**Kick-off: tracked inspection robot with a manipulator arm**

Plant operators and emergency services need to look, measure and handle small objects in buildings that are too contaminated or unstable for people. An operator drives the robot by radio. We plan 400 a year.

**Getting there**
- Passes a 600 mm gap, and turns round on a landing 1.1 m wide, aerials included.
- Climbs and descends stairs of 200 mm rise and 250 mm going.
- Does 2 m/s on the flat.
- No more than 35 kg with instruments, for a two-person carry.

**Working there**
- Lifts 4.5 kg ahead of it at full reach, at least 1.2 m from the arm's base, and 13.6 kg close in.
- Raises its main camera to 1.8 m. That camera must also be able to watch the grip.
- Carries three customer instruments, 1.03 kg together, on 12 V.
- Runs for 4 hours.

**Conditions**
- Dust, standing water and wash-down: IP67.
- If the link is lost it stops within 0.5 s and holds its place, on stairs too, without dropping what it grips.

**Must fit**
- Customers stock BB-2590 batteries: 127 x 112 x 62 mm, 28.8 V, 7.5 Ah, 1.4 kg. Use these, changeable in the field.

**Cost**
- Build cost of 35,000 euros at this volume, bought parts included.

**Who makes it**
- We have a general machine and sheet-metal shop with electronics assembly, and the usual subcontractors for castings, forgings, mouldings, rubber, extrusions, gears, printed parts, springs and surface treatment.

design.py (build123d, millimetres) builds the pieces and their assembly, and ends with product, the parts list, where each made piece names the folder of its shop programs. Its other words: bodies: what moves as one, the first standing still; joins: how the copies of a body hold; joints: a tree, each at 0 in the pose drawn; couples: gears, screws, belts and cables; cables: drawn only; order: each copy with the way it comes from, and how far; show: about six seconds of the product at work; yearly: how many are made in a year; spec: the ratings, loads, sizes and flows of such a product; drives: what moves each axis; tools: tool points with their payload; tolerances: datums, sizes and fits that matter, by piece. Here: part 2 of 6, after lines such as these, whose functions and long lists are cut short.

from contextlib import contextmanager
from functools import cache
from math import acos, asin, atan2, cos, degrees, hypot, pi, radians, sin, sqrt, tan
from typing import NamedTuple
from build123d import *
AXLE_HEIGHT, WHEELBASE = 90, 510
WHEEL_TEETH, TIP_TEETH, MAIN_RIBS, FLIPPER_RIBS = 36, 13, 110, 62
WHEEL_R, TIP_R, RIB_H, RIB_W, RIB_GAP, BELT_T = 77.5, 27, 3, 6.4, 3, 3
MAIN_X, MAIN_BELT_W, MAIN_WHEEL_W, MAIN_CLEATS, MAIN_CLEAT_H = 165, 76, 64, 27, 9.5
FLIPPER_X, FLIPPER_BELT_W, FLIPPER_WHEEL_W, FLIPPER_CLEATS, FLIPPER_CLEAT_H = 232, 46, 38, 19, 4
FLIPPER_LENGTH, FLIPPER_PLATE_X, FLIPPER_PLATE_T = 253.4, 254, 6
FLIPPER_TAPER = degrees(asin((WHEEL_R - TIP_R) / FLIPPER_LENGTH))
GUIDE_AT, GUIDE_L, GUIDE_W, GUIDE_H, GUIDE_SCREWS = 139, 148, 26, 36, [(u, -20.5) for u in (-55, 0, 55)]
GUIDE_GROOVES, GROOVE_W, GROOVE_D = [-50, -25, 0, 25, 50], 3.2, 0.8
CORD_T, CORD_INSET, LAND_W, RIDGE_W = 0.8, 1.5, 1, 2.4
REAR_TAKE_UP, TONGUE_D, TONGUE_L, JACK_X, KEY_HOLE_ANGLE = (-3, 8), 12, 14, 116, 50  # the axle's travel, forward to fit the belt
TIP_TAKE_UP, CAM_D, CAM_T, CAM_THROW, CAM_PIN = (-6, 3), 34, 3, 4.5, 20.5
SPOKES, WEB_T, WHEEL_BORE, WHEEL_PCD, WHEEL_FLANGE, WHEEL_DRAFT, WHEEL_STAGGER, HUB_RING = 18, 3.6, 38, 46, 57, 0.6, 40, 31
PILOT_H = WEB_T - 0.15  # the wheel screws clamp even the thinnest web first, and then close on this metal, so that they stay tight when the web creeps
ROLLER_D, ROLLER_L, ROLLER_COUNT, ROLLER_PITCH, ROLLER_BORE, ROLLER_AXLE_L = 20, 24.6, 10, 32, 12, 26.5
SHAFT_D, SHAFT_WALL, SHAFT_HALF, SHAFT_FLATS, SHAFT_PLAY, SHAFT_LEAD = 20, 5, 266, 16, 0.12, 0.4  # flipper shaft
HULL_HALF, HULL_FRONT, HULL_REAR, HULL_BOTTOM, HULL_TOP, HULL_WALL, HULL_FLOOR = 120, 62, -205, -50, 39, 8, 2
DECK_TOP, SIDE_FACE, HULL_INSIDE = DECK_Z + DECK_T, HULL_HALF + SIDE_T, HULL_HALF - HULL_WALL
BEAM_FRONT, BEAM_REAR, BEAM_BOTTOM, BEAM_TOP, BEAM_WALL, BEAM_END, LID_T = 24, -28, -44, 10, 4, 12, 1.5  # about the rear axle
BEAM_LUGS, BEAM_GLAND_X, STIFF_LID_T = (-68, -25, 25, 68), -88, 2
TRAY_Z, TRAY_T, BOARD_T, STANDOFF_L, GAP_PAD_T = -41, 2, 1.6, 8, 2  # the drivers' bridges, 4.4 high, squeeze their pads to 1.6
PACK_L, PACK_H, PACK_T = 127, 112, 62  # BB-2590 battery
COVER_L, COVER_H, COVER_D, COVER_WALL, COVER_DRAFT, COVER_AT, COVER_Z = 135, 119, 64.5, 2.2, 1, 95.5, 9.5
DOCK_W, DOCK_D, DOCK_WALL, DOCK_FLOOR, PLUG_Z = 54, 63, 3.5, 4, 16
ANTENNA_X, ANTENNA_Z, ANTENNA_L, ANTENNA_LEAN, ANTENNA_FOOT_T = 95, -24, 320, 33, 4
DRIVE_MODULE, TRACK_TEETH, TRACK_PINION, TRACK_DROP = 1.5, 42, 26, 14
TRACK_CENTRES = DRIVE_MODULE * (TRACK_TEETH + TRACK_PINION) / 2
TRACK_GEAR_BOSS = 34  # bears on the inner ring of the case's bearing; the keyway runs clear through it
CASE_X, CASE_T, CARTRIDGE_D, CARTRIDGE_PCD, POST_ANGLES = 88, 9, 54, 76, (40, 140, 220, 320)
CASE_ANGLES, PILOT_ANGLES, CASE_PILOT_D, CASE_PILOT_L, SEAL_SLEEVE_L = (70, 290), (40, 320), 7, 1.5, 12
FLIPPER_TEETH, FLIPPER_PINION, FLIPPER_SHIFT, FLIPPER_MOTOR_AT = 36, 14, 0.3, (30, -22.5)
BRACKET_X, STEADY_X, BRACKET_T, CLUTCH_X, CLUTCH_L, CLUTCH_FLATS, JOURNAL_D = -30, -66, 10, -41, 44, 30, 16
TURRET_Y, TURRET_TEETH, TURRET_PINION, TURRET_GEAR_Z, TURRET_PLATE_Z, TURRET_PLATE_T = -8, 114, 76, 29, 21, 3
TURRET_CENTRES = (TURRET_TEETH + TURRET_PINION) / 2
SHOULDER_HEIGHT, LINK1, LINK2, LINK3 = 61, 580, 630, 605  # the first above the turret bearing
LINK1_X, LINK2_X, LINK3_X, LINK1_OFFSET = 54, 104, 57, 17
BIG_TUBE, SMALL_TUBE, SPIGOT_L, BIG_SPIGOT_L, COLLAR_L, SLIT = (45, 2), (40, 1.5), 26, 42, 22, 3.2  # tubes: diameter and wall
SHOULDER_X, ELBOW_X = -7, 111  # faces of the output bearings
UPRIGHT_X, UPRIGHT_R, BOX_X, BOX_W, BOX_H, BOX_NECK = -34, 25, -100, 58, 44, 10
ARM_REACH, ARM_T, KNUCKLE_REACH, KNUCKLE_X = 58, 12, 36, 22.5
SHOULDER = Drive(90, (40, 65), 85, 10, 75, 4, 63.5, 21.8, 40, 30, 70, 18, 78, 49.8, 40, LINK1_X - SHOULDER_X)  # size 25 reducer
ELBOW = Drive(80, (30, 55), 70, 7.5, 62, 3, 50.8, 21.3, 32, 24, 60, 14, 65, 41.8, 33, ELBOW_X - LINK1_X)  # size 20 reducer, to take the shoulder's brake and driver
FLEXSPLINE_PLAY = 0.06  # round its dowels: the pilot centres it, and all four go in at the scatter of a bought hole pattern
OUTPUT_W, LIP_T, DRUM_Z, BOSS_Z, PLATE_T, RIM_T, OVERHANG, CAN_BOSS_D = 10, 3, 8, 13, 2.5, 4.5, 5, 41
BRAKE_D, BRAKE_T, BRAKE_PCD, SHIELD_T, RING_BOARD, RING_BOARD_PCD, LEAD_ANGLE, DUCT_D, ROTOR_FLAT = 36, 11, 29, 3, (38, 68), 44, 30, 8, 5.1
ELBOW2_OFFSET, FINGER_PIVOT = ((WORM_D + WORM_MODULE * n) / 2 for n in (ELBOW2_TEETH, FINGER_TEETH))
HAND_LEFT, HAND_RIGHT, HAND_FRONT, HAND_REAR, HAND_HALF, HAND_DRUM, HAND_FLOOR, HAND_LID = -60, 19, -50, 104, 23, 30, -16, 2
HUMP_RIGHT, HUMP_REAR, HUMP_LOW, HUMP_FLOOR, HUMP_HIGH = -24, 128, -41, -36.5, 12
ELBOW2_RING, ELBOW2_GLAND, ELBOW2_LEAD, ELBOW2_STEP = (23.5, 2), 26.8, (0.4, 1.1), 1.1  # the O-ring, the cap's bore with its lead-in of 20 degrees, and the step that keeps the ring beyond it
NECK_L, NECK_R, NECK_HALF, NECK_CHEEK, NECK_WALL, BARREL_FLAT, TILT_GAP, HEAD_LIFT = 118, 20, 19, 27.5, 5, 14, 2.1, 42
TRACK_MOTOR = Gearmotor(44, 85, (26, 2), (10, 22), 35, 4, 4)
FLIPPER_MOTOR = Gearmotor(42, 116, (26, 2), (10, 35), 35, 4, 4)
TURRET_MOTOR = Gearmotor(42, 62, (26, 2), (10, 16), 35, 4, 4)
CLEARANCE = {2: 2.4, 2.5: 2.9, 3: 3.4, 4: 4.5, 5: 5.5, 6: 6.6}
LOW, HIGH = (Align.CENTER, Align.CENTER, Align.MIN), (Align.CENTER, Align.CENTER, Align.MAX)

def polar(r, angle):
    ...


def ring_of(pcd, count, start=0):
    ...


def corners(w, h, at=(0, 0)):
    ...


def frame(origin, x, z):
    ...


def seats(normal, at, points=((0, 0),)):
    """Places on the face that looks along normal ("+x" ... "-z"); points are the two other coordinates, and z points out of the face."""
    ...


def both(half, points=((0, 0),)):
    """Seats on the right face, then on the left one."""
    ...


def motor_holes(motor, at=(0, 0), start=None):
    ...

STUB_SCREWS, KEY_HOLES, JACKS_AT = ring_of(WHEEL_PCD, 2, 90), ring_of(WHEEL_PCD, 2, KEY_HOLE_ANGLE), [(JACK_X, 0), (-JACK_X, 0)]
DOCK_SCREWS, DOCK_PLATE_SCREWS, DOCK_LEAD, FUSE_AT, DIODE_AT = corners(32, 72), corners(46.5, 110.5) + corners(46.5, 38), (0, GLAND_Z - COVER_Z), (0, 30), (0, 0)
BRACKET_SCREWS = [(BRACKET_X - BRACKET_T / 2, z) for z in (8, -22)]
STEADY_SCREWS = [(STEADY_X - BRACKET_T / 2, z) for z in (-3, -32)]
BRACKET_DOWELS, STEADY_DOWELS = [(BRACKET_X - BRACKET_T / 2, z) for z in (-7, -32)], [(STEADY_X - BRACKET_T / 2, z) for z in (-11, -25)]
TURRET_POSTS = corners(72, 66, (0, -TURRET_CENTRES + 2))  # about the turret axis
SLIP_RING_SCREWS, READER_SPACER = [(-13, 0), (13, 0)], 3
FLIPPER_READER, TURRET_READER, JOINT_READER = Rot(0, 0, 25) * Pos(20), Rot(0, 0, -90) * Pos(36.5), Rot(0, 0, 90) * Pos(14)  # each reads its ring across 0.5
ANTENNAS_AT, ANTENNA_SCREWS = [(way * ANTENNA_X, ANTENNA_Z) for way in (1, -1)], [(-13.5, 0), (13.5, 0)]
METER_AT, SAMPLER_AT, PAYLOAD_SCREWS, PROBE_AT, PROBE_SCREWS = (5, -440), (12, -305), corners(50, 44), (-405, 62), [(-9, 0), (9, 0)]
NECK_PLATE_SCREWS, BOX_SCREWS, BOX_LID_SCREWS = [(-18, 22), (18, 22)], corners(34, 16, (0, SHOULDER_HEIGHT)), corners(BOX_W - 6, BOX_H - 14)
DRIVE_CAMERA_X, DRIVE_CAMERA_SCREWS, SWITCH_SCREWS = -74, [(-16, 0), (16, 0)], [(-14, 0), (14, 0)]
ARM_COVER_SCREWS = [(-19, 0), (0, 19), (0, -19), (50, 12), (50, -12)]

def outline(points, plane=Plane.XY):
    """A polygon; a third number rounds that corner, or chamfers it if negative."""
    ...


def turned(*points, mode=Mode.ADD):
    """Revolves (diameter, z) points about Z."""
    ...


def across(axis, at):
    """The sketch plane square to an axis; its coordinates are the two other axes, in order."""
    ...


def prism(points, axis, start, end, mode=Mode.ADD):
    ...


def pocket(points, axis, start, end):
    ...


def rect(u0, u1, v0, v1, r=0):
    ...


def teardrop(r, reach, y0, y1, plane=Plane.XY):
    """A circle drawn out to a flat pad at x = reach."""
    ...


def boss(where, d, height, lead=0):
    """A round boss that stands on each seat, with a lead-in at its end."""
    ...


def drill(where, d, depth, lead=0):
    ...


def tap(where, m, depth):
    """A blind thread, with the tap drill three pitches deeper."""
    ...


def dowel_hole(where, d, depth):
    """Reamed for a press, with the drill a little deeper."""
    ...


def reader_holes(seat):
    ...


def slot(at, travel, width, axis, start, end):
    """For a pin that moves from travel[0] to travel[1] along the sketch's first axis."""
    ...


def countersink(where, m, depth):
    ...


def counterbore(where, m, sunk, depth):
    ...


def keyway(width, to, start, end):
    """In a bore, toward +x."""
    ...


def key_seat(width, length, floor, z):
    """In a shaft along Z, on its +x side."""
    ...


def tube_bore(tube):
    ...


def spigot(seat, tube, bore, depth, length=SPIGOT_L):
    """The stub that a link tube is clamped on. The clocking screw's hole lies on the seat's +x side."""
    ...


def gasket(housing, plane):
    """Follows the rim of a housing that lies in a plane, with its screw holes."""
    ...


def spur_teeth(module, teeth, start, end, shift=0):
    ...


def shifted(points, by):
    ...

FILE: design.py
def make_battery_dock():
    half = DOCK_W / 2
    with BuildPart() as dock:
        prism(rect(-half, half, -COVER_H / 2, COVER_H / 2, 2), "z", 0, DOCK_D)
        inner, end = half - DOCK_WALL, COVER_H / 2 - 2.5
        quarter = [(inner, 11, 6.5), (inner - 3.5, 16, 4), (inner - 3.5, 22, 4), (inner + 1, 28, 6.5), (inner + 1, 48, 6.5), (15, end, 6.5)]  # with lugs for the plate's screws
        lugged = quarter + [(-u, v, r) for u, v, r in quarter[::-1]]
        pocket([(way * u, way * v, r) for way in (1, -1) for u, v, r in lugged], "z", DOCK_FLOOR, DOCK_D)
        for way in (1, -1):
            pocket(rect(way * (half - 6), way * (half + 1), -COVER_H, COVER_H), "z", 0, COVER_WALL + 0.2)
        drill(both(half, [(0, PLUG_Z)]), 12, DOCK_WALL)  # M12 x 1
        drill(seats("+z", DOCK_FLOOR, DOCK_SCREWS), CLEARANCE[4], DOCK_FLOOR)
        drill(seats("+z", DOCK_FLOOR, [DOCK_LEAD]), 9, DOCK_FLOOR)
        drill(seats("+z", DOCK_FLOOR, [FUSE_AT, DIODE_AT]), 3, DOCK_FLOOR)
        tap(seats("+z", DOCK_D, DOCK_PLATE_SCREWS), 3, 6)
    return dock.part


def make_dock_gasket():
    return gasket(make_battery_dock(), across("z", DOCK_D))


def make_dock_plate():
    with BuildPart() as plate:
        prism(rect(-DOCK_W / 2, DOCK_W / 2, -COVER_H / 2, COVER_H / 2, 2), "z", 0, STIFF_LID_T)
        drill(seats("+z", STIFF_LID_T, DOCK_PLATE_SCREWS), CLEARANCE[3], STIFF_LID_T)
    return plate.part


def make_battery():
    with BuildPart() as pack:
        prism(rect(-PACK_L / 2, PACK_L / 2, -PACK_H / 2, PACK_H / 2, 4), "z", 0, PACK_T)
        drill(seats("-x", -PACK_L / 2, [(0, PLUG_Z)]), 14, 5.5)
    return pack.part


def make_pack_fuse():
    with BuildPart() as holder:
        prism(rect(-12, 12, -8, 8, 2), "z", 0, 22)
        counterbore(seats("+z", 22), 3, 17, 22)
    return holder.part


def make_pack_diode():  # TO-247, insulated
    with BuildPart() as diode:
        prism(rect(-8, 8, -6, 15, 0.5), "z", 0, 5)
        drill(seats("+z", 5), CLEARANCE[3], 5)
    return diode.part


# ---------------------------------------------------------------- wheels and belts
def spoked_wheel(width, key_holes=()):
    """Moulded about its middle plane: teeth and a guide ridge outside, springy spiral spokes, a bolting web."""
    half, rim = width / 2, WHEEL_R - RIB_H
    lean = half * tan(radians(WHEEL_DRAFT))
    levels = ((-half, lean), (0, 0), (half, lean))
    with BuildPart() as wheel:
        band = lambda r0, r1: [(2 * (r0 + e), z) for z, e in levels] + [(2 * (r1 - e), z) for z, e in levels[::-1]]
        turned(*band(rim - 2.6, rim))
        turned(*band(HUB_RING - 1.4, HUB_RING + 1.4))
        turned((WHEEL_BORE, -WEB_T / 2), (61, -WEB_T / 2), (61, WEB_T / 2), (WHEEL_BORE, WEB_T / 2))
        turned((2 * rim - 2, -RIDGE_W / 2), (2 * WHEEL_R - 1, -0.9), (2 * WHEEL_R - 0.8, 0), (2 * WHEEL_R - 1, 0.9), (2 * rim - 2, RIDGE_W / 2))
        tooth = loft([outline([(rim - 1, -2 + e), (WHEEL_R - e, -1.5 + e), (WHEEL_R - e, 1.5 - e), (rim - 1, 2 - e)], across("z", z)) for z, e in levels], ruled=True, mode=Mode.PRIVATE)
        spiral = Edge.make_three_point_arc(polar(HUB_RING, 0), polar(52, 10), polar(rim - 1.3, 24))
        spoke = loft([Pos(0, 0, z) * spoke_section(spiral, 2.1 - 2 * e) for z, e in levels], ruled=True, mode=Mode.PRIVATE)
        with PolarLocations(0, WHEEL_TEETH, 180 / WHEEL_TEETH):
            add(tooth)
        with PolarLocations(0, SPOKES):
            add(spoke)
        drill(seats("+z", WEB_T / 2, ring_of(WHEEL_PCD, 4)), CLEARANCE[4], WEB_T)
        if key_holes:
            drill(seats("+z", WEB_T / 2, key_holes), 6, WEB_T)
    return wheel.part


def spoke_section(arc, thickness):
    with BuildSketch() as section:
        SlotArc(arc, thickness)
    return section.sketch


def make_main_wheel():
    return spoked_wheel(MAIN_WHEEL_W, KEY_HOLES)


def make_flipper_wheel():
    return spoked_wheel(FLIPPER_WHEEL_W)


def belt_path(r0, r1, length, count, start=0):
    """Even stations on the cord line round wheels at x = 0 and x = length, from the far side of the first: (x, y, direction outward)."""
    r0, r1 = r0 + BELT_T / 2, r1 + BELT_T / 2
    slant = asin((r0 - r1) / length)
    first, straight, second = r0 * (pi / 2 + slant), length * cos(slant), r1 * (pi / 2 - slant)
    half, stations = first + straight + second, []
    for k in range(count):
        run = (k + start) * 2 * half / count
        way, run = (1, run) if run <= half else (-1, 2 * half - run)
        out = pi - min(run, first) / r0 - max(run - first - straight, 0) / r1
        on, centre, r = (min(max(run - first, 0), straight), 0, r0) if run <= first + straight else (0, length, r1)
        stations.append((centre + r * cos(out) + on * cos(slant), way * (r * sin(out) - on * sin(slant)), way * degrees(out)))
    return stations


def belt_loop(r0, r1, length):
    out = 90 - degrees(asin((r0 - r1) / length))
    near, far = polar(r0, out), shifted([polar(r1, out)], (length, 0))[0]
    with BuildSketch() as loop:
        with BuildLine():
            ThreePointArc(near, (-r0, 0), (near[0], -near[1]))
            ThreePointArc(far, (length + r1, 0), (far[0], -far[1]))
            Line(near, far)
            Line((near[0], -near[1]), (far[0], -far[1]))
        make_face()
    return loop.sketch


def belt_cord(r1, length, width):
    """The endless aramid cord sleeve that a belt is moulded over, covered at both edges. It stretches 0.05 % at the tracks' peak pull."""
    inside, outside = (BELT_T - CORD_T) / 2, (BELT_T + CORD_T) / 2
    with BuildPart() as cord:
        with BuildSketch(Plane.XY.offset(CORD_INSET - width / 2)):
            add(belt_loop(WHEEL_R + outside, r1 + outside, length))
            add(belt_loop(WHEEL_R + inside, r1 + inside, length), mode=Mode.SUBTRACT)
        extrude(amount=width - 2 * CORD_INSET)
    return cord.part


def make_main_cord():
    return belt_cord(WHEEL_R, WHEELBASE, MAIN_BELT_W)


def make_flipper_cord():
    return belt_cord(TIP_R, FLIPPER_LENGTH, FLIPPER_BELT_W)


def cleated_belt(r1, length, width, ribs, cleats, cleat_h):
    """Two rows of ribs inside straddle the wheels' ridge. Between each two ribs a land of the mould's core leaves a fine groove: the cord is stretched over
    the lands, which hold it on the pitch line while the rubber is pressed, and its edge stands on a step at their foot. Grooves"""
    stations = lambda count, start=0: Locations(*[Location((x, y, 0), a) for x, y, a in belt_path(WHEEL_R, r1, length, count, start)])
    with BuildPart() as belt:
        with BuildSketch():
            add(belt_loop(WHEEL_R + BELT_T, r1 + BELT_T, length))
            add(belt_loop(WHEEL_R, r1, length), mode=Mode.SUBTRACT)
            with stations(cleats, 0.5):
                Polygon((0, -3.5), (BELT_T / 2 + cleat_h, -2), (BELT_T / 2 + cleat_h, 2), (0, 3.5), align=None)
        extrude(amount=width / 2, both=True)
        with BuildSketch(Plane.XY.offset(RIB_GAP / 2), Plane.XY.offset(-width / 2)):
            with stations(ribs):
                Polygon((-1, RIB_W / 2), (-BELT_T / 2 - RIB_H, RIB_W / 2 - 1), (-BELT_T / 2 - RIB_H, 1 - RIB_W / 2), (-1, -RIB_W / 2), align=None)
        extrude(amount=(width - RIB_GAP) / 2)
        for reach, height in ((-CORD_T / 4, width), (CORD_T / 2, CORD_INSET)):
            with BuildSketch(Plane.XY.offset(-width / 2)):
                with stations(ribs, 0.5):
                    Polygon((-BELT_T, -LAND_W / 2), (reach, -LAND_W / 2), (reach, LAND_W / 2), (-BELT_T, LAND_W / 2), align=None)
            extrude(amount=height, mode=Mode.SUBTRACT)
        add(belt_cord(r1, length, width), mode=Mode.SUBTRACT)
    return belt.part


def make_main_belt():
    return cleated_belt(WHEEL_R, WHEELBASE, MAIN_BELT_W, MAIN_RIBS, MAIN_CLEATS, MAIN_CLEAT_H)


def make_flipper_belt():
    return cleated_belt(TIP_R, FLIPPER_LENGTH, FLIPPER_BELT_W, FLIPPER_RIBS, FLIPPER_CLEATS, FLIPPER_CLEAT_H)


def make_wheel_washer():
    with BuildPart() as washer:
        turned((WHEEL_BORE - 6, 0), (WHEEL_FLANGE, 0), (WHEEL_FLANGE, 2), (WHEEL_BORE - 6, 2))
        drill(seats("+z", 2, ring_of(WHEEL_PCD, 4)), CLEARANCE[4], 2)
        drill(seats("+z", 2, KEY_HOLES), 6, 2)
    return washer.part


def make_roller():
    with BuildPart() as roller:
        turned((ROLLER_BORE, 0), (15, 0), (15, 1.5), (ROLLER_D, 1.5, -0.8), (ROLLER_D, ROLLER_L, -0.8), (ROLLER_BORE, ROLLER_L, -0.4))
    return roller.part


def make_roller_axle():
    """Its screw clamps it on the side plate with 5 kN: the face stays shut to 9 N m, where a kerb asks 4."""
    d, neck = ROLLER_BORE - 0.1, ROLLER_L + 0.4
    with BuildPart() as axle:
        turned((CLEARANCE[5], 0), (d, 0, -0.3), (d, neck), (15, neck), (15, ROLLER_AXLE_L, -0.4), (CLEARANCE[5], ROLLER_AXLE_L))
    return axle.part


def make_rear_axle():
    """x is forward. A jack screw draws its tongue back to tension the belt; its two clamp screws are reached through the wheel."""
    with BuildPart() as axle:
        turned((0, -TONGUE_L), (TONGUE_D - 0.1, -TONGUE_L, -0.5), (TONGUE_D - 0.1, 0), (60, 0), (60, 5, -0.5), (20, 5), (20, 12), (17, 12), (17, 39), (16.2, 39), (16.2, 40.1), (17, 40.1), (17, 43, -0.8), (0, 43))
        for screw in STUB_SCREWS:
            slot(screw, [-u for u in REAR_TAKE_UP[::-1]], CLEARANCE[5], "z", 0, 5)
        drill(seats("-x", -TONGUE_D / 2, [(0, JACK_X - SIDE_FACE)]), 4, TONGUE_D)
    return axle.part


def make_rear_hub():
    """z = 0 is the wheel's middle plane."""
    seat = -WEB_T / 2
    with BuildPart() as hub:
        turned((29.99, -27, -0.4), (37, -27, -0.5), (37, seat - 6), (WHEEL_FLANGE, seat - 6, -0.5), (WHEEL_FLANGE, seat), (WHEEL_BORE - 0.1, seat), (WHEEL_BORE - 0.1, seat + PILOT_H, -0.5),
               (29.99, seat + PILOT_H, -0.4), (29.99, -7), (26, -7), (26, -20), (29.99, -20))
        drill(seats("+z", seat, ring_of(WHEEL_PCD, 4)), 4, 6)
        drill(seats("+z", seat, KEY_HOLES), 6, 6)
    return hub.part


# ---------------------------------------------------------------- track drive
def make_front_hub():
    """z = 0 is the wheel's middle plane; the flipper shaft runs through it, in a bush with an O-ring behind. Its inner end slides through the gear into the case's bearing."""
    seat = -WEB_T / 2
    with BuildPart() as hub:
        turned((21, -76), (29.98, -76, -0.8), (29.98, -54), (35, -54, -0.8), (35, -33.6), (33, -33.6), (33, -32), (35, -32), (35, SEAL_SLEEVE_L - 25), (38, SEAL_SLEEVE_L - 25), (38, seat - 6),
               (WHEEL_FLANGE, seat - 6, -0.5), (WHEEL_FLANGE, seat), (WHEEL_BORE - 0.1, seat), (WHEEL_BORE - 0.1, seat + PILOT_H, -0.5), (27.97, seat + PILOT_H), (27.97, 8, -0.5), (23, 8, -0.4), (23, -7), (22.5, -7), (22.5, -9), (21, -9))
        drill(seats("+z", seat, ring_of(WHEEL_PCD, 4)), 4, 6)
        key_seat(5, 12, 12, -61)
    return hub.part


def make_seal_sleeve():
    """Hardened and plunge-ground race for the hub's lip seal."""
    with BuildPart() as race:
        turned((35.03, 0), (38, 0, -0.6), (38, SEAL_SLEEVE_L), (35.03, SEAL_SLEEVE_L))
    return race.part


def make_flipper_hub():
    """Bolts through the main wheel, and carries the flipper wheel and the shaft's outer bush."""
    seat = FLIPPER_X - MAIN_X - WEB_T
    with BuildPart() as hub:
        turned((28, 0, -0.5), (WHEEL_FLANGE, 0), (WHEEL_FLANGE, 4), (34, 4), (34, seat - 6), (WHEEL_FLANGE, seat - 6), (WHEEL_FLANGE, seat), (WHEEL_BORE - 0.1, seat),
               (WHEEL_BORE - 0.1, seat + PILOT_H, -0.5), (31, seat + PILOT_H), (31, seat + 16, -0.5), (23, seat + 16, -0.4), (23, seat - 2), (28, seat - 2))
        drill(seats("-z", 0, ring_of(WHEEL_PCD, 4)), CLEARANCE[4], 4)
        drill(seats("+z", seat, ring_of(WHEEL_PCD, 4)), 7.6, 6)  # lets the screws and their key through
        drill(seats("+z", seat, ring_of(WHEEL_PCD, 4, WHEEL_STAGGER)), 4, 6)
    return hub.part


def make_hub_cartridge():
    """z = 0 is the side plate's outer face."""
    with BuildPart() as cartridge:
        turned((46.99, -13, -0.5), (CARTRIDGE_D - 0.04, -13, -0.8), (CARTRIDGE_D - 0.04, -11), (CARTRIDGE_D - 2.4, -11), (CARTRIDGE_D - 2.4, -9), (CARTRIDGE_D - 0.04, -9), (CARTRIDGE_D - 0.04, 0),
               (88, 0), (88, 5, -0.5), (56, 5), (56, 22.5, -0.5), (50, 22.5, -0.5), (50, 15.5), (43, 15.5), (43, 14), (46.99, 14))
        countersink(seats("+z", 5, [polar(CARTRIDGE_PCD / 2, a) for a in POST_ANGLES]), 4, 5)
    return cartridge.part


def make_drive_case():
    """Holds the hub's inner bearing and the track motor at their centre distance; x points to the motor. Two pilots and two screws of its own
    fix it in the hull, and its posts keep the gear within 0.5 of the axis until the hub enters."""
    posts, height = lambda angles: [polar(CARTRIDGE_PCD / 2, a) for a in angles], HULL_INSIDE - CASE_X
    flank = [(-35, -30, 6), (0, -30, 7), (8, -41.5, 4), (18, -41.5, 4), (26, -30, 7), (35, -30, 6), (TRACK_CENTRES + 22, -21, 10)]
    with BuildPart() as case:
        prism(flank + [(x, -y, r) for x, y, r in flank[::-1]], "z", 0, CASE_T)
        boss(seats("+z", CASE_T, posts(POST_ANGLES + CASE_ANGLES)), 9, height - CASE_T)
        boss(seats("+z", height, posts(PILOT_ANGLES)), CASE_PILOT_D - 0.03, CASE_PILOT_L, 0.4)
        tap(seats("+z", height + CASE_PILOT_L, posts(POST_ANGLES + CASE_ANGLES)), 4, 12.5 + CASE_PILOT_L)
        drill(seats("+z", CASE_T), 41.98, 7, 0.4)
        drill(seats("+z", CASE_T), 38.5, CASE_T)
        drill(seats("+z", CASE_T, [(TRACK_CENTRES, 0)]), TRACK_MOTOR.pilot[0], CASE_T)
        countersink(seats("+z", CASE_T, motor_holes(TRACK_MOTOR, (TRACK_CENTRES, 0))), 4, CASE_T)
    return case.part


def make_track_gear():
    with BuildPart() as gear:
        spur_teeth(DRIVE_MODULE, TRACK_TEETH, 3, 14)
        boss(seats("+z", 0), TRACK_GEAR_BOSS, 3)
        drill(seats("+z", 14), 54, 7)
        boss(seats("+z", 7), 39, 7)
        drill(seats("+z", 14), 30, 14, 0.5)
        keyway(5, 17.3, 0, 14)
    return gear.part


def make_track_pinion():
    """Bonded on the gearmotor's keyed 10 mm shaft."""
    with BuildPart() as pinion:
        spur_teeth(DRIVE_MODULE, TRACK_PINION, 0, 11)
        drill(seats("-z", 0), 10.02, 11, 0.4)
        keyway(3, 6.4, 0, 11)
    return pinion.part


# ---------------------------------------------------------------- flippers
def make_flipper_shaft():
    """Ground from end to end and hard anodised, for its five bushes and two O-rings."""
    with BuildPart() as shaft:
        turned((SHAFT_D - 2 * SHAFT_WALL, -SHAFT_HALF), (SHAFT_D, -SHAFT_HALF, -SHAFT_LEAD), (SHAFT_D, SHAFT_HALF, -SHAFT_LEAD), (SHAFT_D - 2 * SHAFT_WALL, SHAFT_HALF))
        for end in (1, -1):
            for way in (1, -1):
                pocket(rect(-SHAFT_D, SHAFT_D, way * SHAFT_FLATS / 2, way * SHAFT_D), "z", end * (FLIPPER_PLATE_X - 6), end * SHAFT_HALF)
        key_seat(5, 30, SHAFT_D / 2 - 3, CLUTCH_X - 20)
        drill(seats("+x", SHAFT_D / 2, [(0, end * (FLIPPER_PLATE_X + FLIPPER_PLATE_T + 2)) for end in (1, -1)]), 4, SHAFT_D)
    return shaft.part


def make_clutch_hub():
    """z runs from its flange toward the nut, on M35 x 1.5. Two flats drive the clutch plate."""
    with BuildPart() as hub:
        turned((SHAFT_D + 0.03, 0, -0.5), (48, 0, -0.5), (48, 7), (35, 7), (35, 32), (32.6, 32), (32.6, 35.15), (35, 35.15), (35, CLUTCH_L, -1.2), (SHAFT_D + 0.03, CLUTCH_L, -0.5))
        for way in (1, -1):
            pocket(rect(-20, 20, way * CLUTCH_FLATS / 2, way * 20), "z", 25, CLUTCH_L)
        keyway(5, SHAFT_D / 2 + 2.3, 0, CLUTCH_L)
        drill(seats("-y", -24, [(0, 3.5)]), 4, 24)
    return hub.part


def make_clutch_plate():
    """Turns with the hub, so that slipping cannot work the nut loose."""
    with BuildPart() as plate:
        with BuildSketch():
            Circle(17.65)
            Rectangle(40, CLUTCH_FLATS + 0.3, mode=Mode.INTERSECT)
        hole = extrude(amount=3, mode=Mode.PRIVATE)
        boss(seats("+z", 0), 48, 3)
        add(hole, mode=Mode.SUBTRACT)
    return plate.part


def make_clutch_spring():  # as fitted; 3.65 high when free
    with BuildPart() as spring:
        turned((35.5, 1), (44, 0), (48, 0), (48, 2), (39.5, 3), (35.5, 3))
    return spring.part


def make_clutch_nut():  # GUK 35
    with BuildPart() as nut:
        turned((35, 0), (50, 0, -0.5), (50, 8), (46, 8), (46, 11, -1), (35, 11))
        with PolarLocations(25, 4):
            Box(5, 6, 16, mode=Mode.SUBTRACT)
    return nut.part


def make_flipper_gear():
    with BuildPart() as gear:
        spur_teeth(DRIVE_MODULE, FLIPPER_TEETH, 0, 16, -FLIPPER_SHIFT)
        drill(seats("+z", 16), 35.05, 16, 0.5)
    return gear.part


def make_flipper_pinion():
    """Runs on two journals of its own: the motor's shaft carries torque only."""
    with BuildPart() as pinion:
        spur_teeth(DRIVE_MODULE, FLIPPER_PINION, 0, 17, FLIPPER_SHIFT)
        boss(seats("-z", 0), JOURNAL_D - 0.02, 15, 0.5)
        boss(seats("+z", 17), JOURNAL_D - 0.02, 11, 0.5)
        drill(seats("-z", -15), 10.02, 43, 0.4)
        keyway(3, 6.4, -15, 28)
    return pinion.part


def make_flipper_bracket():
    """x is forward, y up, z to the right; the motor stands on z = 0."""
    front = HULL_FRONT - HULL_WALL
    with BuildPart() as bracket:
        prism([(-17, 17, 12), (-17, -28, 6), (12, -45, 6), (front, -45), (front, 17)], "z", -BRACKET_T, 0)
        drill(seats("+z", 0), 23, BRACKET_T, 0.4)
        drill(seats("+z", 0, [FLIPPER_MOTOR_AT]), FLIPPER_MOTOR.pilot[0], 2.5, 0.4)
        drill(seats("+z", -2.5, [FLIPPER_MOTOR_AT]), JOURNAL_D + 2, BRACKET_T, 0.3)
        countersink(seats("-z", -BRACKET_T, motor_holes(FLIPPER_MOTOR, FLIPPER_MOTOR_AT)), 4, BRACKET_T)
        tap(seats("+x", front, [(z, x - BRACKET_X) for x, z in BRACKET_SCREWS]), 4, 7.5)
        dowel_hole(seats("+x", front, [(z, x - BRACKET_X) for x, z in BRACKET_DOWELS]), 4, 6.5)
        tap(reader_holes(FLIPPER_READER), 2, 4.8)
    return bracket.part


def make_flipper_steady():
    """Carries the pinion's far journal; x is forward, y up."""
    front = HULL_FRONT - HULL_WALL
    with BuildPart() as steady:
        extrude(Pos(*FLIPPER_MOTOR_AT) * teardrop(12, front - FLIPPER_MOTOR_AT[0], -20, 26), BRACKET_T, dir=(0, 0, -1))
        drill(seats("+z", 0, [FLIPPER_MOTOR_AT]), JOURNAL_D + 2, BRACKET_T, 0.4)
        tap(seats("+x", front, [(z, x - STEADY_X) for x, z in STEADY_SCREWS]), 4, 7.5)
        dowel_hole(seats("+x", front, [(z, x - STEADY_X) for x, z in STEADY_DOWELS]), 4, 6.5)
    return steady.part


GUIDES = [Rot(0, 0, -FLIPPER_TAPER) * Pos(GUIDE_AT, WHEEL_R - RIB_H), Rot(0, 0, FLIPPER_TAPER) * Pos(GUIDE_AT, RIB_H - WHEEL_R) * Rot(0, 0, 180)]
GUIDE_SEATS = [guide * Pos(u, v, FLIPPER_PLATE_T) for guide in GUIDES for u, v in GUIDE_SCREWS]


def make_flipper_plate():
    """x points to the tip, z outward."""
    edge = lambda x, inset: (WHEEL_R - RIB_H - inset) / cos(radians(FLIPPER_TAPER)) - x * tan(radians(FLIPPER_TAPER))
    with BuildPart() as plate:
        with BuildSketch() as sketch:
            Circle(69)
            Polygon((0, -edge(0, 14)), (FLIPPER_LENGTH, -edge(FLIPPER_LENGTH, 14)), (FLIPPER_LENGTH, edge(FLIPPER_LENGTH, 14)), (0, edge(0, 14)), align=None)
            with Locations((FLIPPER_LENGTH, 0)):
                Circle(22)
            fillet([v for v in sketch.vertices() if abs(v.Y) > 1], 8)
            with PolarLocations(0, 14):
                add(spoke_section(Edge.make_three_point_arc(polar(29, 0), polar(42, 10), polar(54, 24)), 6.5), mode=Mode.SUBTRACT)
        extrude(amount=FLIPPER_PLATE_T)
        boss(seats("-z", 0), 32, 6)
        pocket([(74, -edge(74, 28), 6), (210, 0, 4.5), (74, edge(74, 28), 6)], "z", 2, FLIPPER_PLATE_T)
        pocket([(*p, 3.2) for p in corners(SHAFT_D + SHAFT_PLAY, SHAFT_FLATS + SHAFT_PLAY)], "z", -6, FLIPPER_PLATE_T)
        countersink(GUIDE_SEATS, 4, FLIPPER_PLATE_T)
        slot((FLIPPER_LENGTH, 0), TIP_TAKE_UP, CLEARANCE[6], "z", 0, FLIPPER_PLATE_T)
        slot((FLIPPER_LENGTH, 0), TIP_TAKE_UP, 12, "z", 0, 1.5)
        drill(seats("+z", FLIPPER_PLATE_T, [(FLIPPER_LENGTH - CAM_PIN, 0)]), 3.99, FLIPPER_PLATE_T)
    return plate.part


def make_tip_cam():
    """The round cap at the flipper's tip. Turned by a pin spanner against its dowel, it pushes the axle out along the slot; the axle's screw clamps it."""
    with BuildPart() as cam:
        boss(seats("+z", 0, [(CAM_THROW, 0)]), CAM_D, CAM_T)
        drill(seats("+z", CAM_T), 6.2, CAM_T)
        drill(seats("+z", CAM_T, shifted(ring_of(24, 2, 90), (CAM_THROW, 0))), 3.2, CAM_T)
    return cam.part


def make_flipper_guide():
    """The belt's ribs slide on y = 0; z = 0 lies on the plate."""
    with BuildPart() as guide:
        prism([(0, 0, -3), (0, -GUIDE_H), (-4, -GUIDE_H), (-4, -5), (-GUIDE_W, -5), (-GUIDE_W, 0)], "x", -GUIDE_L / 2, GUIDE_L / 2)
        drill(seats("+z", 0, GUIDE_SCREWS), CLEARANCE[4], 5)
        for u in GUIDE_GROOVES:
            pocket(rect(u - GROOVE_W / 2, u + GROOVE_W / 2, -14, 2, 1.5), "z", -GROOVE_D, 0)
    return guide.part


def make_tip_wheel():
    half, nose = FLIPPER_WHEEL_W / 2, FLIPPER_PLATE_X - FLIPPER_X - 0.3
    with BuildPart() as wheel:
        turned((12.1, -half), (2 * TIP_R, -half), (2 * TIP_R, half), (20, half), (20, nose), (12.1, nose))
        for face in ("+z", "-z"):  # the ribs' gaps leave a ridge in the middle, which guides the belt
            drill(seats(face, half if face == "+z" else -half, ring_of(2 * TIP_R + 3.6, TIP_TEETH)), 10.4, half - RIDGE_W / 2)
        drill(seats("+z", half, ring_of(31.5, 6)), 9, 2 * half)
    return wheel.part

def make_tip_axle():
    """z = 0 is the plate's inner face."""
    head = FLIPPER_X - FLIPPER_WHEEL_W / 2 - FLIPPER_PLATE_X - 0.3
    with BuildPart() as axle:
        turned((0, head - 2.5), (18, head - 2.5, -0.5), (18, head), (11.98, head), (11.98, 1.5, -0.4), (0, 1.5))
        tap(seats("+z", 1.5), 6, 14.5)
    return axle.part


# ---------------------------------------------------------------- antennas and payloads
def make_antenna():
    """Its flange stands on z = 0, with the socket for its lead below; the whip rises toward +y."""
    with BuildPart() as antenna:
        turned((0, -8), (9.9, -8, -0.5), (9.9, 0), (20, 0), (20, 24, 5), (0, 24))
        prism(rect(-18, 18, -10.5, 10.5, 5), "z", 0, ANTENNA_FOOT_T)
        drill(seats("+z", ANTENNA_FOOT_T, ANTENNA_SCREWS), CLEARANCE[3], ANTENNA_FOOT_T)
        with Locations(Location((0, 0, 13), (ANTENNA_LEAN - 90, 0, 0))):
            Cone(7, 3.5, ANTENNA_L, align=LOW)
    return antenna.part


def make_dose_meter():
    with BuildPart() as meter:
        prism([(-36, 0), (36, 0), (36, 128, 6), (50, 140, 6), (50, 168, 10), (-36, 168, 10)], "y", -32, 32)
        boss(seats("+z", 168, [(8, 0)]), 52, 6, 3)
        drill(seats("-z", 0, PAYLOAD_SCREWS), 4, 8)
    return meter.part


def make_air_sampler():
    with BuildPart() as sampler:
        prism(rect(-36, 36, -32, 32, 8), "z", 0, 186)
        fillet(sampler.edges().group_by(Axis.Z)[-1], 7.5)
        boss(seats("-x", -30, [(0, 158)]), 44, 22, 6)
        drill(seats("-z", 0, PAYLOAD_SCREWS), 4, 8)
    return sampler.part


def make_probe():
    """Its foot stands on z = 0, on the side plate's inner face; the rod rises toward +y."""
    with BuildPart() as probe:
        prism(rect(-16, 16, -12, 6, 3), "z", 0, 15)
        with Locations(Location((12, 2, 9), (-90, 14, 0))):
            Cylinder(4.5, 140, align=LOW)
        drill(seats("-z", 0, PROBE_SCREWS), 4, 8)
    return probe.part


# ---------------------------------------------------------------- turret
def output_boss(seat, j):
    """The stub that runs in a joint's output bearing; the seat is the joint's z = 0."""
    end = [seat * Pos(0, 0, OUTPUT_W)]
    boss([seat * Pos(0, 0, -LIP_T - 0.5)], j.bearing[0] + 6, LIP_T + 0.5)
    boss([seat], j.bearing[0], OUTPUT_W, 0.5)
    tap([end[0] * Pos(*p) for p in ring_of(j.boss_pcd, 8, 22.5)], j.screw, 10.5)
    dowel_hole([end[0] * Pos(*p) for p in j.dowels], j.screw, 7)


def make_turret():
    """z = 0 is the top of the turret bearing."""
    face = SHOULDER_X - LIP_T - 0.5
    with BuildPart() as turret:
        extrude(Rot(0, 0, 180) * teardrop(31, -UPRIGHT_X, -UPRIGHT_R, UPRIGHT_R, across("z", LIP_T + 0.5)), 10.5, dir=(0, 0, 1))
        prism(rect(-UPRIGHT_R, UPRIGHT_R, 14, SHOULDER_HEIGHT), "x", UPRIGHT_X, face)
        boss(seats("+x", UPRIGHT_X, [(0, SHOULDER_HEIGHT)]), 2 * UPRIGHT_R, face - UPRIGHT_X)
        output_boss(seats("-z", 0)[0], SHOULDER)
        output_boss(seats("+x", SHOULDER_X, [(0, SHOULDER_HEIGHT)])[0], SHOULDER)
        pocket(rect(-12, 12, 5.5, SHOULDER_HEIGHT + 12, 5.5), "x", UPRIGHT_X, -15)  # cable way
        drill(seats("+x", SHOULDER_X + OUTPUT_W, [(0, SHOULDER_HEIGHT)]), DUCT_D + 0.03, 20, 0.4)
        drill(seats("-z", -OUTPUT_W), 19, OUTPUT_W)
        drill(seats("-z", 0), 8, 12.5)
        drill(seats("-x", -15, [(0, 9)]), 7, 15)
        tap(seats("-x", UPRIGHT_X, BOX_SCREWS), 3, 9)
        tap(seats("-x", UPRIGHT_X, NECK_PLATE_SCREWS), 3, 7)
    return turret.part


def make_turret_cover():
    with BuildPart() as cover:
        with BuildSketch():
            add(outline(rect(-UPRIGHT_R, UPRIGHT_R, LIP_T + 0.5, SHOULDER_HEIGHT)))
            with Locations((0, SHOULDER_HEIGHT)):
                Circle(UPRIGHT_R)
        extrude(amount=LID_T)
        drill(seats("+z", LID_T, BOX_SCREWS + NECK_PLATE_SCREWS), CLEARANCE[3], LID_T)
        drill(seats("+z", LID_T, [(0, SHOULDER_HEIGHT)]), 20, LID_T)
    return cover.part


def make_turret_box():
    """About the shoulder axis."""
    neck = UPRIGHT_X - LID_T
    wall = neck - BOX_NECK
    with BuildPart() as box:
        prism(rect(-BOX_W / 2, BOX_W / 2, -BOX_H / 2, BOX_H / 2, 4), "x", BOX_X + LID_T, wall)
        boss(seats("+x", wall), BOX_H - 1, BOX_NECK)
        pocket(rect(6 - BOX_W / 2, BOX_W / 2 - 6, 2.5 - BOX_H / 2, BOX_H / 2 - 2.5, 5.5), "x", BOX_X, wall - 3)
        drill(seats("+x", neck), 24, BOX_NECK + 3)
        drill(seats("+x", neck, shifted(BOX_SCREWS, (0, -SHOULDER_HEIGHT))), CLEARANCE[3], BOX_NECK + 3)
        tap(seats("-x", BOX_X + LID_T, BOX_LID_SCREWS), 3, 7)
        drill(seats("+y", BOX_W / 2, shifted(DRIVE_CAMERA_SCREWS, (DRIVE_CAMERA_X, 0))), 3, 6)
        drill(seats("+y", BOX_W / 2, [(DRIVE_CAMERA_X, 0)]), 6.5, 6)
    return box.part


def make_turret_box_gasket():
    return gasket(make_turret_box(), across("x", BOX_X + LID_T))


def make_turret_box_lid():
    with BuildPart() as lid:
        prism(rect(-BOX_W / 2, BOX_W / 2, -BOX_H / 2, BOX_H / 2, 4), "z", 0, LID_T)
        drill(seats("+z", LID_T, BOX_LID_SCREWS + SWITCH_SCREWS), CLEARANCE[3], LID_T)
    return lid.part


def make_drive_camera():
    with BuildPart() as camera:
        prism(rect(-21, 21, -15, 15, 3), "z", 0, 14)
        boss(seats("+z", 14), 16, 4, 1)
        counterbore(seats("+z", 14, DRIVE_CAMERA_SCREWS), 3, 9, 14)
    return camera.part


def make_turret_gear():
    """Dowels centre it, and its hub clamps the turret bearing's inner ring. The encoder's ring lies in the deeper recess."""
    top = DECK_TOP - OUTPUT_W + DRUM_Z - TURRET_GEAR_Z
    with BuildPart() as gear:
        spur_teeth(1, TURRET_TEETH, 0, 8)
        drill(seats("-z", 0), 102, 3.8)
        drill(seats("-z", 0), 80.05, 4.5)
        boss(seats("+z", 8), SHOULDER.bearing[0] + 6, top - 8)
        drill(seats("+z", top), 20, top)
        drill(seats("+z", top, ring_of(SHOULDER.boss_pcd, 8, 22.5)), CLEARANCE[4], top)
        drill(seats("+z", top, SHOULDER.dowels), SHOULDER.screw + 0.02, top)
    return gear.part


def make_turret_pinion():
    with BuildPart() as pinion:
        spur_teeth(1, TURRET_PINION, 0, 8)
        drill(seats("-z", 0), 10.02, 8, 0.4)
        keyway(3, 6.4, 0, 8)
        drill(seats("+z", 8, ring_of(44, 6, 30)), 19, 8)
    return pinion.part


def make_turret_plate():
    """Hangs under the deck, about the turret axis."""
    motor = (0, -TURRET_CENTRES)
    with BuildPart() as plate:
        prism([(-19, 16, 8), (-19, -44, 8), (-42, -54, 5), (-42, -132, 5), (42, -132, 5), (42, -54, 5), (19, -44, 8), (19, 16, 8)], "z", 0, TURRET_PLATE_T)
        face = lambda points: seats("+z", TURRET_PLATE_T, points)
        drill(face([motor]), TURRET_MOTOR.pilot[0] + 0.5, TURRET_PLATE_T)  # room to set the mesh
        drill(face(motor_holes(TURRET_MOTOR, motor)), CLEARANCE[4], TURRET_PLATE_T)
        drill(face(TURRET_POSTS), CLEARANCE[3], TURRET_PLATE_T)
        drill(face([(0, 0)]), 14, TURRET_PLATE_T)
        drill(face(SLIP_RING_SCREWS), 3, TURRET_PLATE_T)
        drill(reader_holes(Pos(0, 0, TURRET_PLATE_T) * TURRET_READER), 2, TURRET_PLATE_T)
    return plate.part


# ---------------------------------------------------------------- shoulder and elbow 1
def tube_seat(reach, y, z, side=1):
    """Where a tube butts on a housing that points along x; the clocking screw lies on that side of y."""
    return frame((reach, y, z), (0, side, 0), (1, 0, 0))


def drum(j):
    """The housing at an end of link 1; x points along the tube."""
    half = BIG_TUBE[0] / 2 + 0.5
    with BuildPart() as housing:
        extrude(teardrop(j.drum / 2, j.reach, -14, LINK1_OFFSET + half, across("z", DRUM_Z)), j.drum_end - DRUM_Z, dir=(0, 0, 1))
        with BuildSketch(across("z", DRUM_Z)):
            Circle(j.drum)
            Circle(j.drum / 2, mode=Mode.SUBTRACT)
        extrude(amount=j.tube_z - half - DRUM_Z, mode=Mode.SUBTRACT)
        spigot(tube_seat(j.reach, LINK1_OFFSET, j.tube_z), BIG_TUBE, 32, BIG_SPIGOT_L + 4, BIG_SPIGOT_L)
        drill(seats("+z", j.drum_end), j.spline, j.drum_end - j.seat, 0.8)
        drill(seats("+z", j.seat), j.cup + 2.5, j.seat - BOSS_Z + 0.7)
        drill(seats("-z", DRUM_Z), j.bearing[1], OUTPUT_W - DRUM_Z, 0.4)
        drill(seats("-z", DRUM_Z), j.bearing[1] - 7, BOSS_Z)
        drill(seats("-z", DRUM_Z, ring_of(j.pcd, 12)), CLEARANCE[j.screw], j.seat - DRUM_Z)
        drill(seats("+x", j.drum / 2, [(LINK1_OFFSET, j.tube_z + 6)]), 12, 20)
    return housing.part


def bearing_cap(j):
    with BuildPart() as cap:
        turned((j.bearing[1] - 7, -LIP_T, -0.3), (j.drum, -LIP_T, -1.5), (j.drum, DRUM_Z, -0.4), (j.bearing[1], DRUM_Z, -0.4), (j.bearing[1], 0), (j.bearing[1] - 7, 0))
        drill(seats("+z", DRUM_Z, ring_of(j.pcd, 12)), j.screw, DRUM_Z + LIP_T)
    return cap.part


def clamp_disc(j):
    """Clamps the output bearing's inner ring, and centres the flexspline."""
    with BuildPart() as disc:
        turned((DUCT_D + 0.2, OUTPUT_W), (j.bearing[0] + 6, OUTPUT_W), (j.bearing[0] + 6, BOSS_Z - 0.6), (j.boss, BOSS_Z - 0.6), (j.boss, BOSS_Z), (j.boss / 2 - 0.02, BOSS_Z),
               (j.boss / 2 - 0.02, BOSS_Z + 3, -0.5), (DUCT_D + 0.2, BOSS_Z + 3))
        drill(seats("+z", BOSS_Z, ring_of(j.boss_pcd, 8, 22.5)), CLEARANCE[j.screw], BOSS_Z - OUTPUT_W)
        drill(seats("+z", BOSS_Z, j.dowels), j.screw + 0.02, BOSS_Z - OUTPUT_W)
    return disc.part


def cap_screws(j):
    return ring_of(j.pcd, 3, 105)


def can_screws(j):
    return ring_of(j.can_pcd, 3, 75)


def lead_hole(j):
    return polar(j.stator / 2 - 4.5, LEAD_ANGLE)


def bearing_plate(j):
    """The reducer's screws clamp its rim, and the motor can is screwed to it."""
    z = j.spline_top
    with BuildPart() as plate:
        turned((16, z), (j.spline - 0.03, z, -0.4), (j.spline - 0.03, j.rim_top), (j.stator - 4, j.rim_top), (j.stator - 4, z + PLATE_T), (22, z + PLATE_T), (22, z + 6), (17.99, z + 6, -0.3), (17.99, z + 2), (16, z + 2))
        drill(seats("+z", j.rim_top, ring_of(j.pcd, 12)), CLEARANCE[j.screw], RIM_T)
        drill(seats("+z", j.rim_top, can_screws(j)), 2.5, RIM_T)
    return plate.part


def motor_can(j):
    """Its skirt stands round the heads of the reducer's screws. The bearing is sunk into the winding; the harness passes one of three flats."""
    outside, ceiling, bearing = j.spline - 0.03, j.coil_end + 0.5, j.stack_top + 1
    with BuildPart() as can:
        turned((j.spline - 2, j.rim_top), (outside, j.rim_top, -0.3), (outside, j.can_end), (BRAKE_D + 0.1, j.can_end, -0.3), (BRAKE_D + 0.1, j.brake_z), (16, j.brake_z), (16, bearing + 4),
               (18.02, bearing + 4), (18.02, bearing, -0.5), (CAN_BOSS_D, bearing), (CAN_BOSS_D, ceiling), (j.stator - 2.4, ceiling), (j.stator - 2.4, j.stack_top), (j.stator + 0.05, j.stack_top),
               (j.stator + 0.05, j.stack_z, -0.4), (j.spline - 2, j.stack_z))
        with Locations((0, 0, j.stack_z + 3)):
            with PolarLocations(j.stator / 2 + 1.4, 3, LEAD_ANGLE):
                Box(10, 50, 40, align=(Align.MIN, Align.CENTER, Align.MIN), mode=Mode.SUBTRACT)
        drill(seats("+z", j.can_end, can_screws(j)), CLEARANCE[2.5], j.can_end - j.stack_z)
        tap(seats("+z", j.can_end, cap_screws(j)), 3, 5.6)
        drill(seats("+z", j.brake_z, ring_of(BRAKE_PCD, 3, 30)), 2.5, j.brake_z - bearing)
        drill(seats("+z", j.can_end, ring_of(RING_BOARD_PCD, 3, 90)), 2.5, j.can_end - ceiling)
        drill(seats("+z", j.can_end, [lead_hole(j)]), 5, j.can_end - ceiling)
    return can.part


def rotor_shaft(j):
    z, top, stub = j.spline_top, j.stack_top, j.brake_z + 1
    with BuildPart() as shaft:
        turned((8.6, j.seat), (10.97, j.seat, -0.4), (10.97, z - 0.3), (12, z - 0.3, -0.2), (12, z + 6), (14, z + 6), (14, j.stack_z - 1), (j.rotor_bore + 2, j.stack_z - 1), (j.rotor_bore + 2, j.stack_z),
               (j.rotor_bore - 0.03, j.stack_z), (j.rotor_bore - 0.03, top, -0.5), (14, top), (14, top + 1), (12, top + 1), (12, stub, -0.2), (10.97, stub), (10.97, stub + BRAKE_T - 2, -0.4), (8.6, stub + BRAKE_T - 2))
        for start, end in ((j.seat, z - 0.3), (stub, stub + BRAKE_T - 2)):  # flats for the wave generator and the brake discs
            pocket(rect(ROTOR_FLAT, 7, -7, 7), "z", start, end)
        drill(seats("+z", top, ring_of(j.rotor_bore / 2 + 7, 7)), j.rotor_bore / 2 - 10, j.stack + 1)  # lightening
    return shaft.part


def joint_cap(j):
    plug, groove, z = j.spline - 0.06, j.spline - 2.4, j.drum_end
    with BuildPart() as cap:
        turned((j.spline - 5, z - 5), (plug, z - 5, -0.6), (plug, z - 3.5), (groove, z - 3.5), (groove, z - 1.5), (plug, z - 1.5), (plug, z),
               (j.drum, z), (j.drum, j.cap_end, 4), (0, j.cap_end), (0, j.cap_end - 2.5), (j.spline - 5, j.cap_end - 2.5))
        countersink(seats("+z", j.cap_end, cap_screws(j)), 3, 2.5)
    return cap.part


def make_shoulder_drum():
    return drum(SHOULDER)


def make_elbow_drum():
    return drum(ELBOW)


def make_large_bearing_cap():
    return bearing_cap(SHOULDER)


def make_elbow_bearing_cap():
    return bearing_cap(ELBOW)


def make_shoulder_clamp_disc():
    return clamp_disc(SHOULDER)


def make_elbow_clamp_disc():
    return clamp_disc(ELBOW)


def make_shoulder_bearing_plate():
    return bearing_plate(SHOULDER)


def make_elbow_bearing_plate():
    return bearing_plate(ELBOW)


def make_shoulder_motor_can():
    return motor_can(SHOULDER)


def make_elbow_motor_can():
    return motor_can(ELBOW)


def make_shoulder_rotor_shaft():
    return rotor_shaft(SHOULDER)


def make_elbow_rotor_shaft():
    return rotor_shaft(ELBOW)


def make_shoulder_cap():
    return joint_cap(SHOULDER)


def make_elbow_cap():
    return joint_cap(ELBOW)


def cable_duct(j):
    """Keeps the harness off the rotor shaft, and brings the output's angle to the encoder, whose ring lies flush with its end."""
    with BuildPart() as duct:
        turned((DUCT_D - 1, -LIP_T), (DUCT_D, -LIP_T), (DUCT_D, j.duct_end), (DUCT_D - 1, j.duct_end))
    return duct.part


def make_cable_duct():
    return cable_duct(ELBOW)


def make_long_cable_duct():
    return cable_duct(SHOULDER)


def make_brake_shield():
    """Magnetic steel between the brake's coil and the encoder; it carries the read head."""
    with BuildPart() as shield:
        turned((10, 0), (BRAKE_D, 0), (BRAKE_D, SHIELD_T), (10, SHIELD_T))
        drill(seats("+z", SHIELD_T, ring_of(BRAKE_PCD, 3, 30)), CLEARANCE[2.5], SHIELD_T)
        drill(reader_holes(Pos(0, 0, SHIELD_T) * JOINT_READER), 2, SHIELD_T)
    return shield.part


def make_joint_driver():
    with BuildPart() as board:
        turned((RING_BOARD[0], 0), (RING_BOARD[1], 0), (RING_BOARD[1], BOARD_T), (RING_BOARD[0], BOARD_T))
        drill(seats("+z", BOARD_T, ring_of(RING_BOARD_PCD, 3, 90)), 2.7, BOARD_T)
        drill(seats("+z", BOARD_T, cap_screws(ELBOW)), 3.6, BOARD_T)
        drill(seats("+z", BOARD_T, [polar(RING_BOARD[1] / 2 - 2, LEAD_ANGLE)]), 10, BOARD_T)
    return board.part


def circular_spline(j):
    with BuildPart() as ring:
        turned((j.cup + 0.1, j.seat), (j.spline - 0.02, j.seat, -0.6), (j.spline - 0.02, j.spline_top, -0.6), (j.cup + 0.1, j.spline_top))  # the fine teeth are drawn as smooth faces
        drill(seats("+z", j.spline_top, ring_of(j.pcd, 12)), CLEARANCE[j.screw], j.spline_w)
    return ring.part


def flexspline(j):
    d, top, hub = j.cup - 0.4, j.spline_top - 0.5, BOSS_Z + j.screw + 1
    with BuildPart() as cup:
        turned((j.boss / 2, BOSS_Z), (j.boss, BOSS_Z), (j.boss, BOSS_Z + 0.4), (d, BOSS_Z + 0.4, 2.5), (d, top), (d - 1.6, top), (d - 1.6, BOSS_Z + 1.2, 1.7), (j.boss, BOSS_Z + 1.2), (j.boss, hub), (j.boss / 2, hub))
        drill(seats("+z", hub, ring_of(j.boss_pcd, 8, 22.5)), CLEARANCE[j.screw], hub - BOSS_Z)
        drill(seats("+z", hub, j.dowels), j.screw + FLEXSPLINE_PLAY, hub - BOSS_Z)
    return cup.part


def wave_generator(j):
    d, top = j.cup - 2.2, j.spline_top - 0.3
    with BuildPart() as plug:
        turned((11, j.seat), (d, j.seat, -0.5), (d, top - 0.4), (0.93 * d, top - 0.4), (0.93 * d, top - 3), (0.8 * d, top - 3), (0.8 * d, top - 0.4), (20, top - 0.4), (20, top), (11, top))
        prism(rect(ROTOR_FLAT + 0.03, 6, -2.5, 2.5), "z", j.seat, top)
        with Locations((0, 0, top - 3)):
            with PolarLocations(0.4325 * d, 23):
                Cylinder(0.025 * d, 2, align=LOW)
    return plug.part


def stator(j):
    bore, coil, low = j.rotor + 1.2, j.stator - 5, j.stack_z - OVERHANG
    with BuildPart() as coils:
        turned((bore, j.stack_z), (bore + 2, j.stack_z), (bore + 2, low, 1.5), (coil, low, 1.5), (coil, j.stack_z), (j.stator, j.stack_z),
               (j.stator, j.stack_top), (coil, j.stack_top), (coil, j.coil_end, 1.5), (bore + 2, j.coil_end, 1.5), (bore + 2, j.stack_top), (bore, j.stack_top))
    return coils.part


def make_brake_magnet():
    with BuildPart() as magnet:
        turned((15, 0), (BRAKE_D, 0), (BRAKE_D, BRAKE_T, -0.5), (15, BRAKE_T), (15, 5.4), (24, 5.4), (24, 1.6), (15, 1.6))
        drill(seats("+z", BRAKE_T, ring_of(BRAKE_PCD, 3, 30)), CLEARANCE[2.5], BRAKE_T)
    return magnet.part


def make_brake_disc():
    with BuildPart() as disc:
        turned((11, 1), (14.5, 1), (14.5, 1.7), (23.5, 1.7), (23.5, 3), (14.5, 3), (14.5, 4), (23.5, 4), (23.5, 5.3), (14.5, 5.3), (14.5, BRAKE_T - 1), (11, BRAKE_T - 1))
        prism(rect(ROTOR_FLAT + 0.03, 6, -2.5, 2.5), "z", 1, BRAKE_T - 1)
    return disc.part


# ---------------------------------------------------------------- links
def arm_outline(plane):
    return teardrop(25, ARM_REACH, -SMALL_TUBE[0] / 2 - 2, SMALL_TUBE[0] / 2 + 2, plane)


ARM_FACE = -LIP_T - 0.5 - ARM_T
ARM_TUBE_SEAT, KNUCKLE_TUBE_SEAT = tube_seat(ARM_REACH, 0, ELBOW_X - LINK2_X, -1), tube_seat(KNUCKLE_REACH, 0, LINK3_X + KNUCKLE_X - LINK2_X)


def make_elbow_arm():
    """The output of elbow 1, in that joint's coordinates; x points along link 2."""
    tube_z, half = ELBOW_X - LINK2_X, SMALL_TUBE[0] / 2 + 2
    with BuildPart() as arm:
        extrude(arm_outline(across("z", ARM_FACE)), ARM_T, dir=(0, 0, 1))
        prism([(-half, ARM_FACE), (half, ARM_FACE), (half, tube_z + half, half - 1), (-half, tube_z + half, half - 1)], "x", ELBOW.drum / 2 + 1.5, ARM_REACH)
        output_boss(Location(), ELBOW)
        spigot(ARM_TUBE_SEAT, SMALL_TUBE, 25, SPIGOT_L + 13)
        pocket(rect(-8, 54, -6.5, 6.5, 6), "z", ARM_FACE, ARM_FACE + 9)  # cable way
        drill(seats("-z", ARM_FACE + 9, [(49, 0)]), 9, 8)
        drill(seats("+z", OUTPUT_W), DUCT_D + 0.03, 20, 0.4)
        tap(seats("-z", ARM_FACE, ARM_COVER_SCREWS), 3, 6)
    return arm.part


def make_elbow_arm_gasket():
    return gasket(make_elbow_arm(), across("z", ARM_FACE))


def make_elbow_arm_cover():
    with BuildPart() as cover:
        extrude(arm_outline(Plane.XY), LID_T, dir=(0, 0, 1))
        drill(seats("+z", LID_T, ARM_COVER_SCREWS), CLEARANCE[3], LID_T)
    return cover.part


def make_elbow_knuckle():
    """The far end of link 2, with the hollow axle of elbow 2 along z; x points back along the tube."""
    tube_z, half = LINK3_X + KNUCKLE_X - LINK2_X, SMALL_TUBE[0] / 2 + 1
    with BuildPart() as knuckle:
        with BuildSketch():
            Circle(half)
            Rectangle(KNUCKLE_REACH, 2 * half, align=(Align.MIN, Align.CENTER))
        extrude(amount=tube_z - half)
        far = knuckle.edges().group_by(Axis.Z)[0]
        fillet([e for e in far if e.center().X < KNUCKLE_REACH - 1], 8)
        spigot(KNUCKLE_TUBE_SEAT, SMALL_TUBE, 28, SPIGOT_L + KNUCKLE_REACH + 7)
        for d, start, end, lead in ((ELBOW2_GLAND - 0.4, 0, ELBOW2_STEP, 0), (ELBOW2_RING[0], ELBOW2_STEP, 3.5, 0), (20, 3.5, 10.5, 0), (17.97, 10.5, 30.5, 0), (15, 30.5, 43.5, 0.5)):
            boss(seats("+z", start), d, end - start, lead)
        drill(seats("+z", 43.5), 9, 60)
        key_seat(4, 14, 6.5, 20.5)
    return knuckle.part


def link_tube(tube, length, spigot_l=SPIGOT_L):
    """Both ends are ground out to fit the spigots, and slit so that the collars can close them."""
    d, wall = tube
    with BuildPart() as link:
        turned((d - 2 * wall, 0), (d, 0), (d, length), (d - 2 * wall, length))
        drill(seats("-z", 0) + seats("+z", length), tube_bore(tube), spigot_l + 1, 0.3)
        drill(seats("+x", d / 2, [(0, COLLAR_L / 2), (0, length - COLLAR_L / 2)]), CLEARANCE[4], d / 2)
        with BuildSketch(Plane.YZ):
            with Locations((0, 0), (0, length)):
                SlotOverall(2 * COLLAR_L - 2, SLIT, rotation=90)
        extrude(amount=-d, mode=Mode.SUBTRACT)
    return link.part


TUBE_LENGTHS = LINK1 - SHOULDER.reach - ELBOW.reach, LINK2 - ARM_REACH - KNUCKLE_REACH, LINK3 - HAND_REAR - NECK_L


def make_link_1_tube():
    return link_tube(BIG_TUBE, TUBE_LENGTHS[0], BIG_SPIGOT_L)


def make_link_2_tube():
    return link_tube(SMALL_TUBE, TUBE_LENGTHS[1])


def make_link_3_tube():
    return link_tube(SMALL_TUBE, TUBE_LENGTHS[2])


def collar_seats(d):
    """Of the clamp screw, and of the screw that clocks the tube."""
    return seats("+y", 7, [(-d / 2 - 8.5, COLLAR_L / 2)]), seats("+x", d / 2 + 2.5, [(0, COLLAR_L / 2)])


def collar(d):
    clamp, clock = collar_seats(d)
    with BuildPart() as ring:
        with BuildSketch() as sketch:
            Circle(d / 2 + 3)
            add(outline(rect(-d / 2 - 13, 0, -7, 7, 2)))
            fillet([v for v in sketch.vertices() if abs(abs(v.Y) - 7) < 0.01 and v.X > -d / 2 - 3], 4.2)
            add(outline(rect(d / 2 + 2.5, d, -d, d)), mode=Mode.SUBTRACT)
            Circle(d / 2, mode=Mode.SUBTRACT)
            add(outline(rect(-d, 0, -SLIT / 2, SLIT / 2)), mode=Mode.SUBTRACT)
        extrude(amount=COLLAR_L)
        drill(clamp, 4, 14)
        drill(clamp, CLEARANCE[4], 7)
        drill(clock, CLEARANCE[4], 5)
    return ring.part


def make_large_collar():
    return collar(BIG_TUBE[0])


def make_small_collar():
    return collar(SMALL_TUBE[0])


# ---------------------------------------------------------------- hand
def hand_outline(plane, hump=True):
    with BuildSketch(plane) as sketch:
        add(outline([(HAND_FRONT, -HAND_HALF), (HAND_REAR, -HAND_HALF), (HAND_REAR, HAND_HALF), (HAND_FRONT, HAND_HALF)]))
        with Locations((0, ELBOW2_OFFSET)):
            Circle(HAND_DRUM)
        fillet([v for v in sketch.vertices() if abs(v.Y - HAND_HALF) < 0.1 and abs(v.X) < 2 * HAND_DRUM - 20], 10.5)
        if hump:
            add(outline([(-24, -HAND_HALF), (0, HUMP_LOW, 8), (HUMP_REAR, HUMP_LOW, 2), (HUMP_REAR, HUMP_HIGH, 2), (0, HUMP_HIGH)]))
            fillet(sketch.vertices().sort_by_distance((-24, -HAND_HALF, 0))[0], 10.5)
    return sketch.sketch


HAND_TUBE_SEAT = frame((0, HAND_REAR, 0), (0, 0, 1), (0, 1, 0))
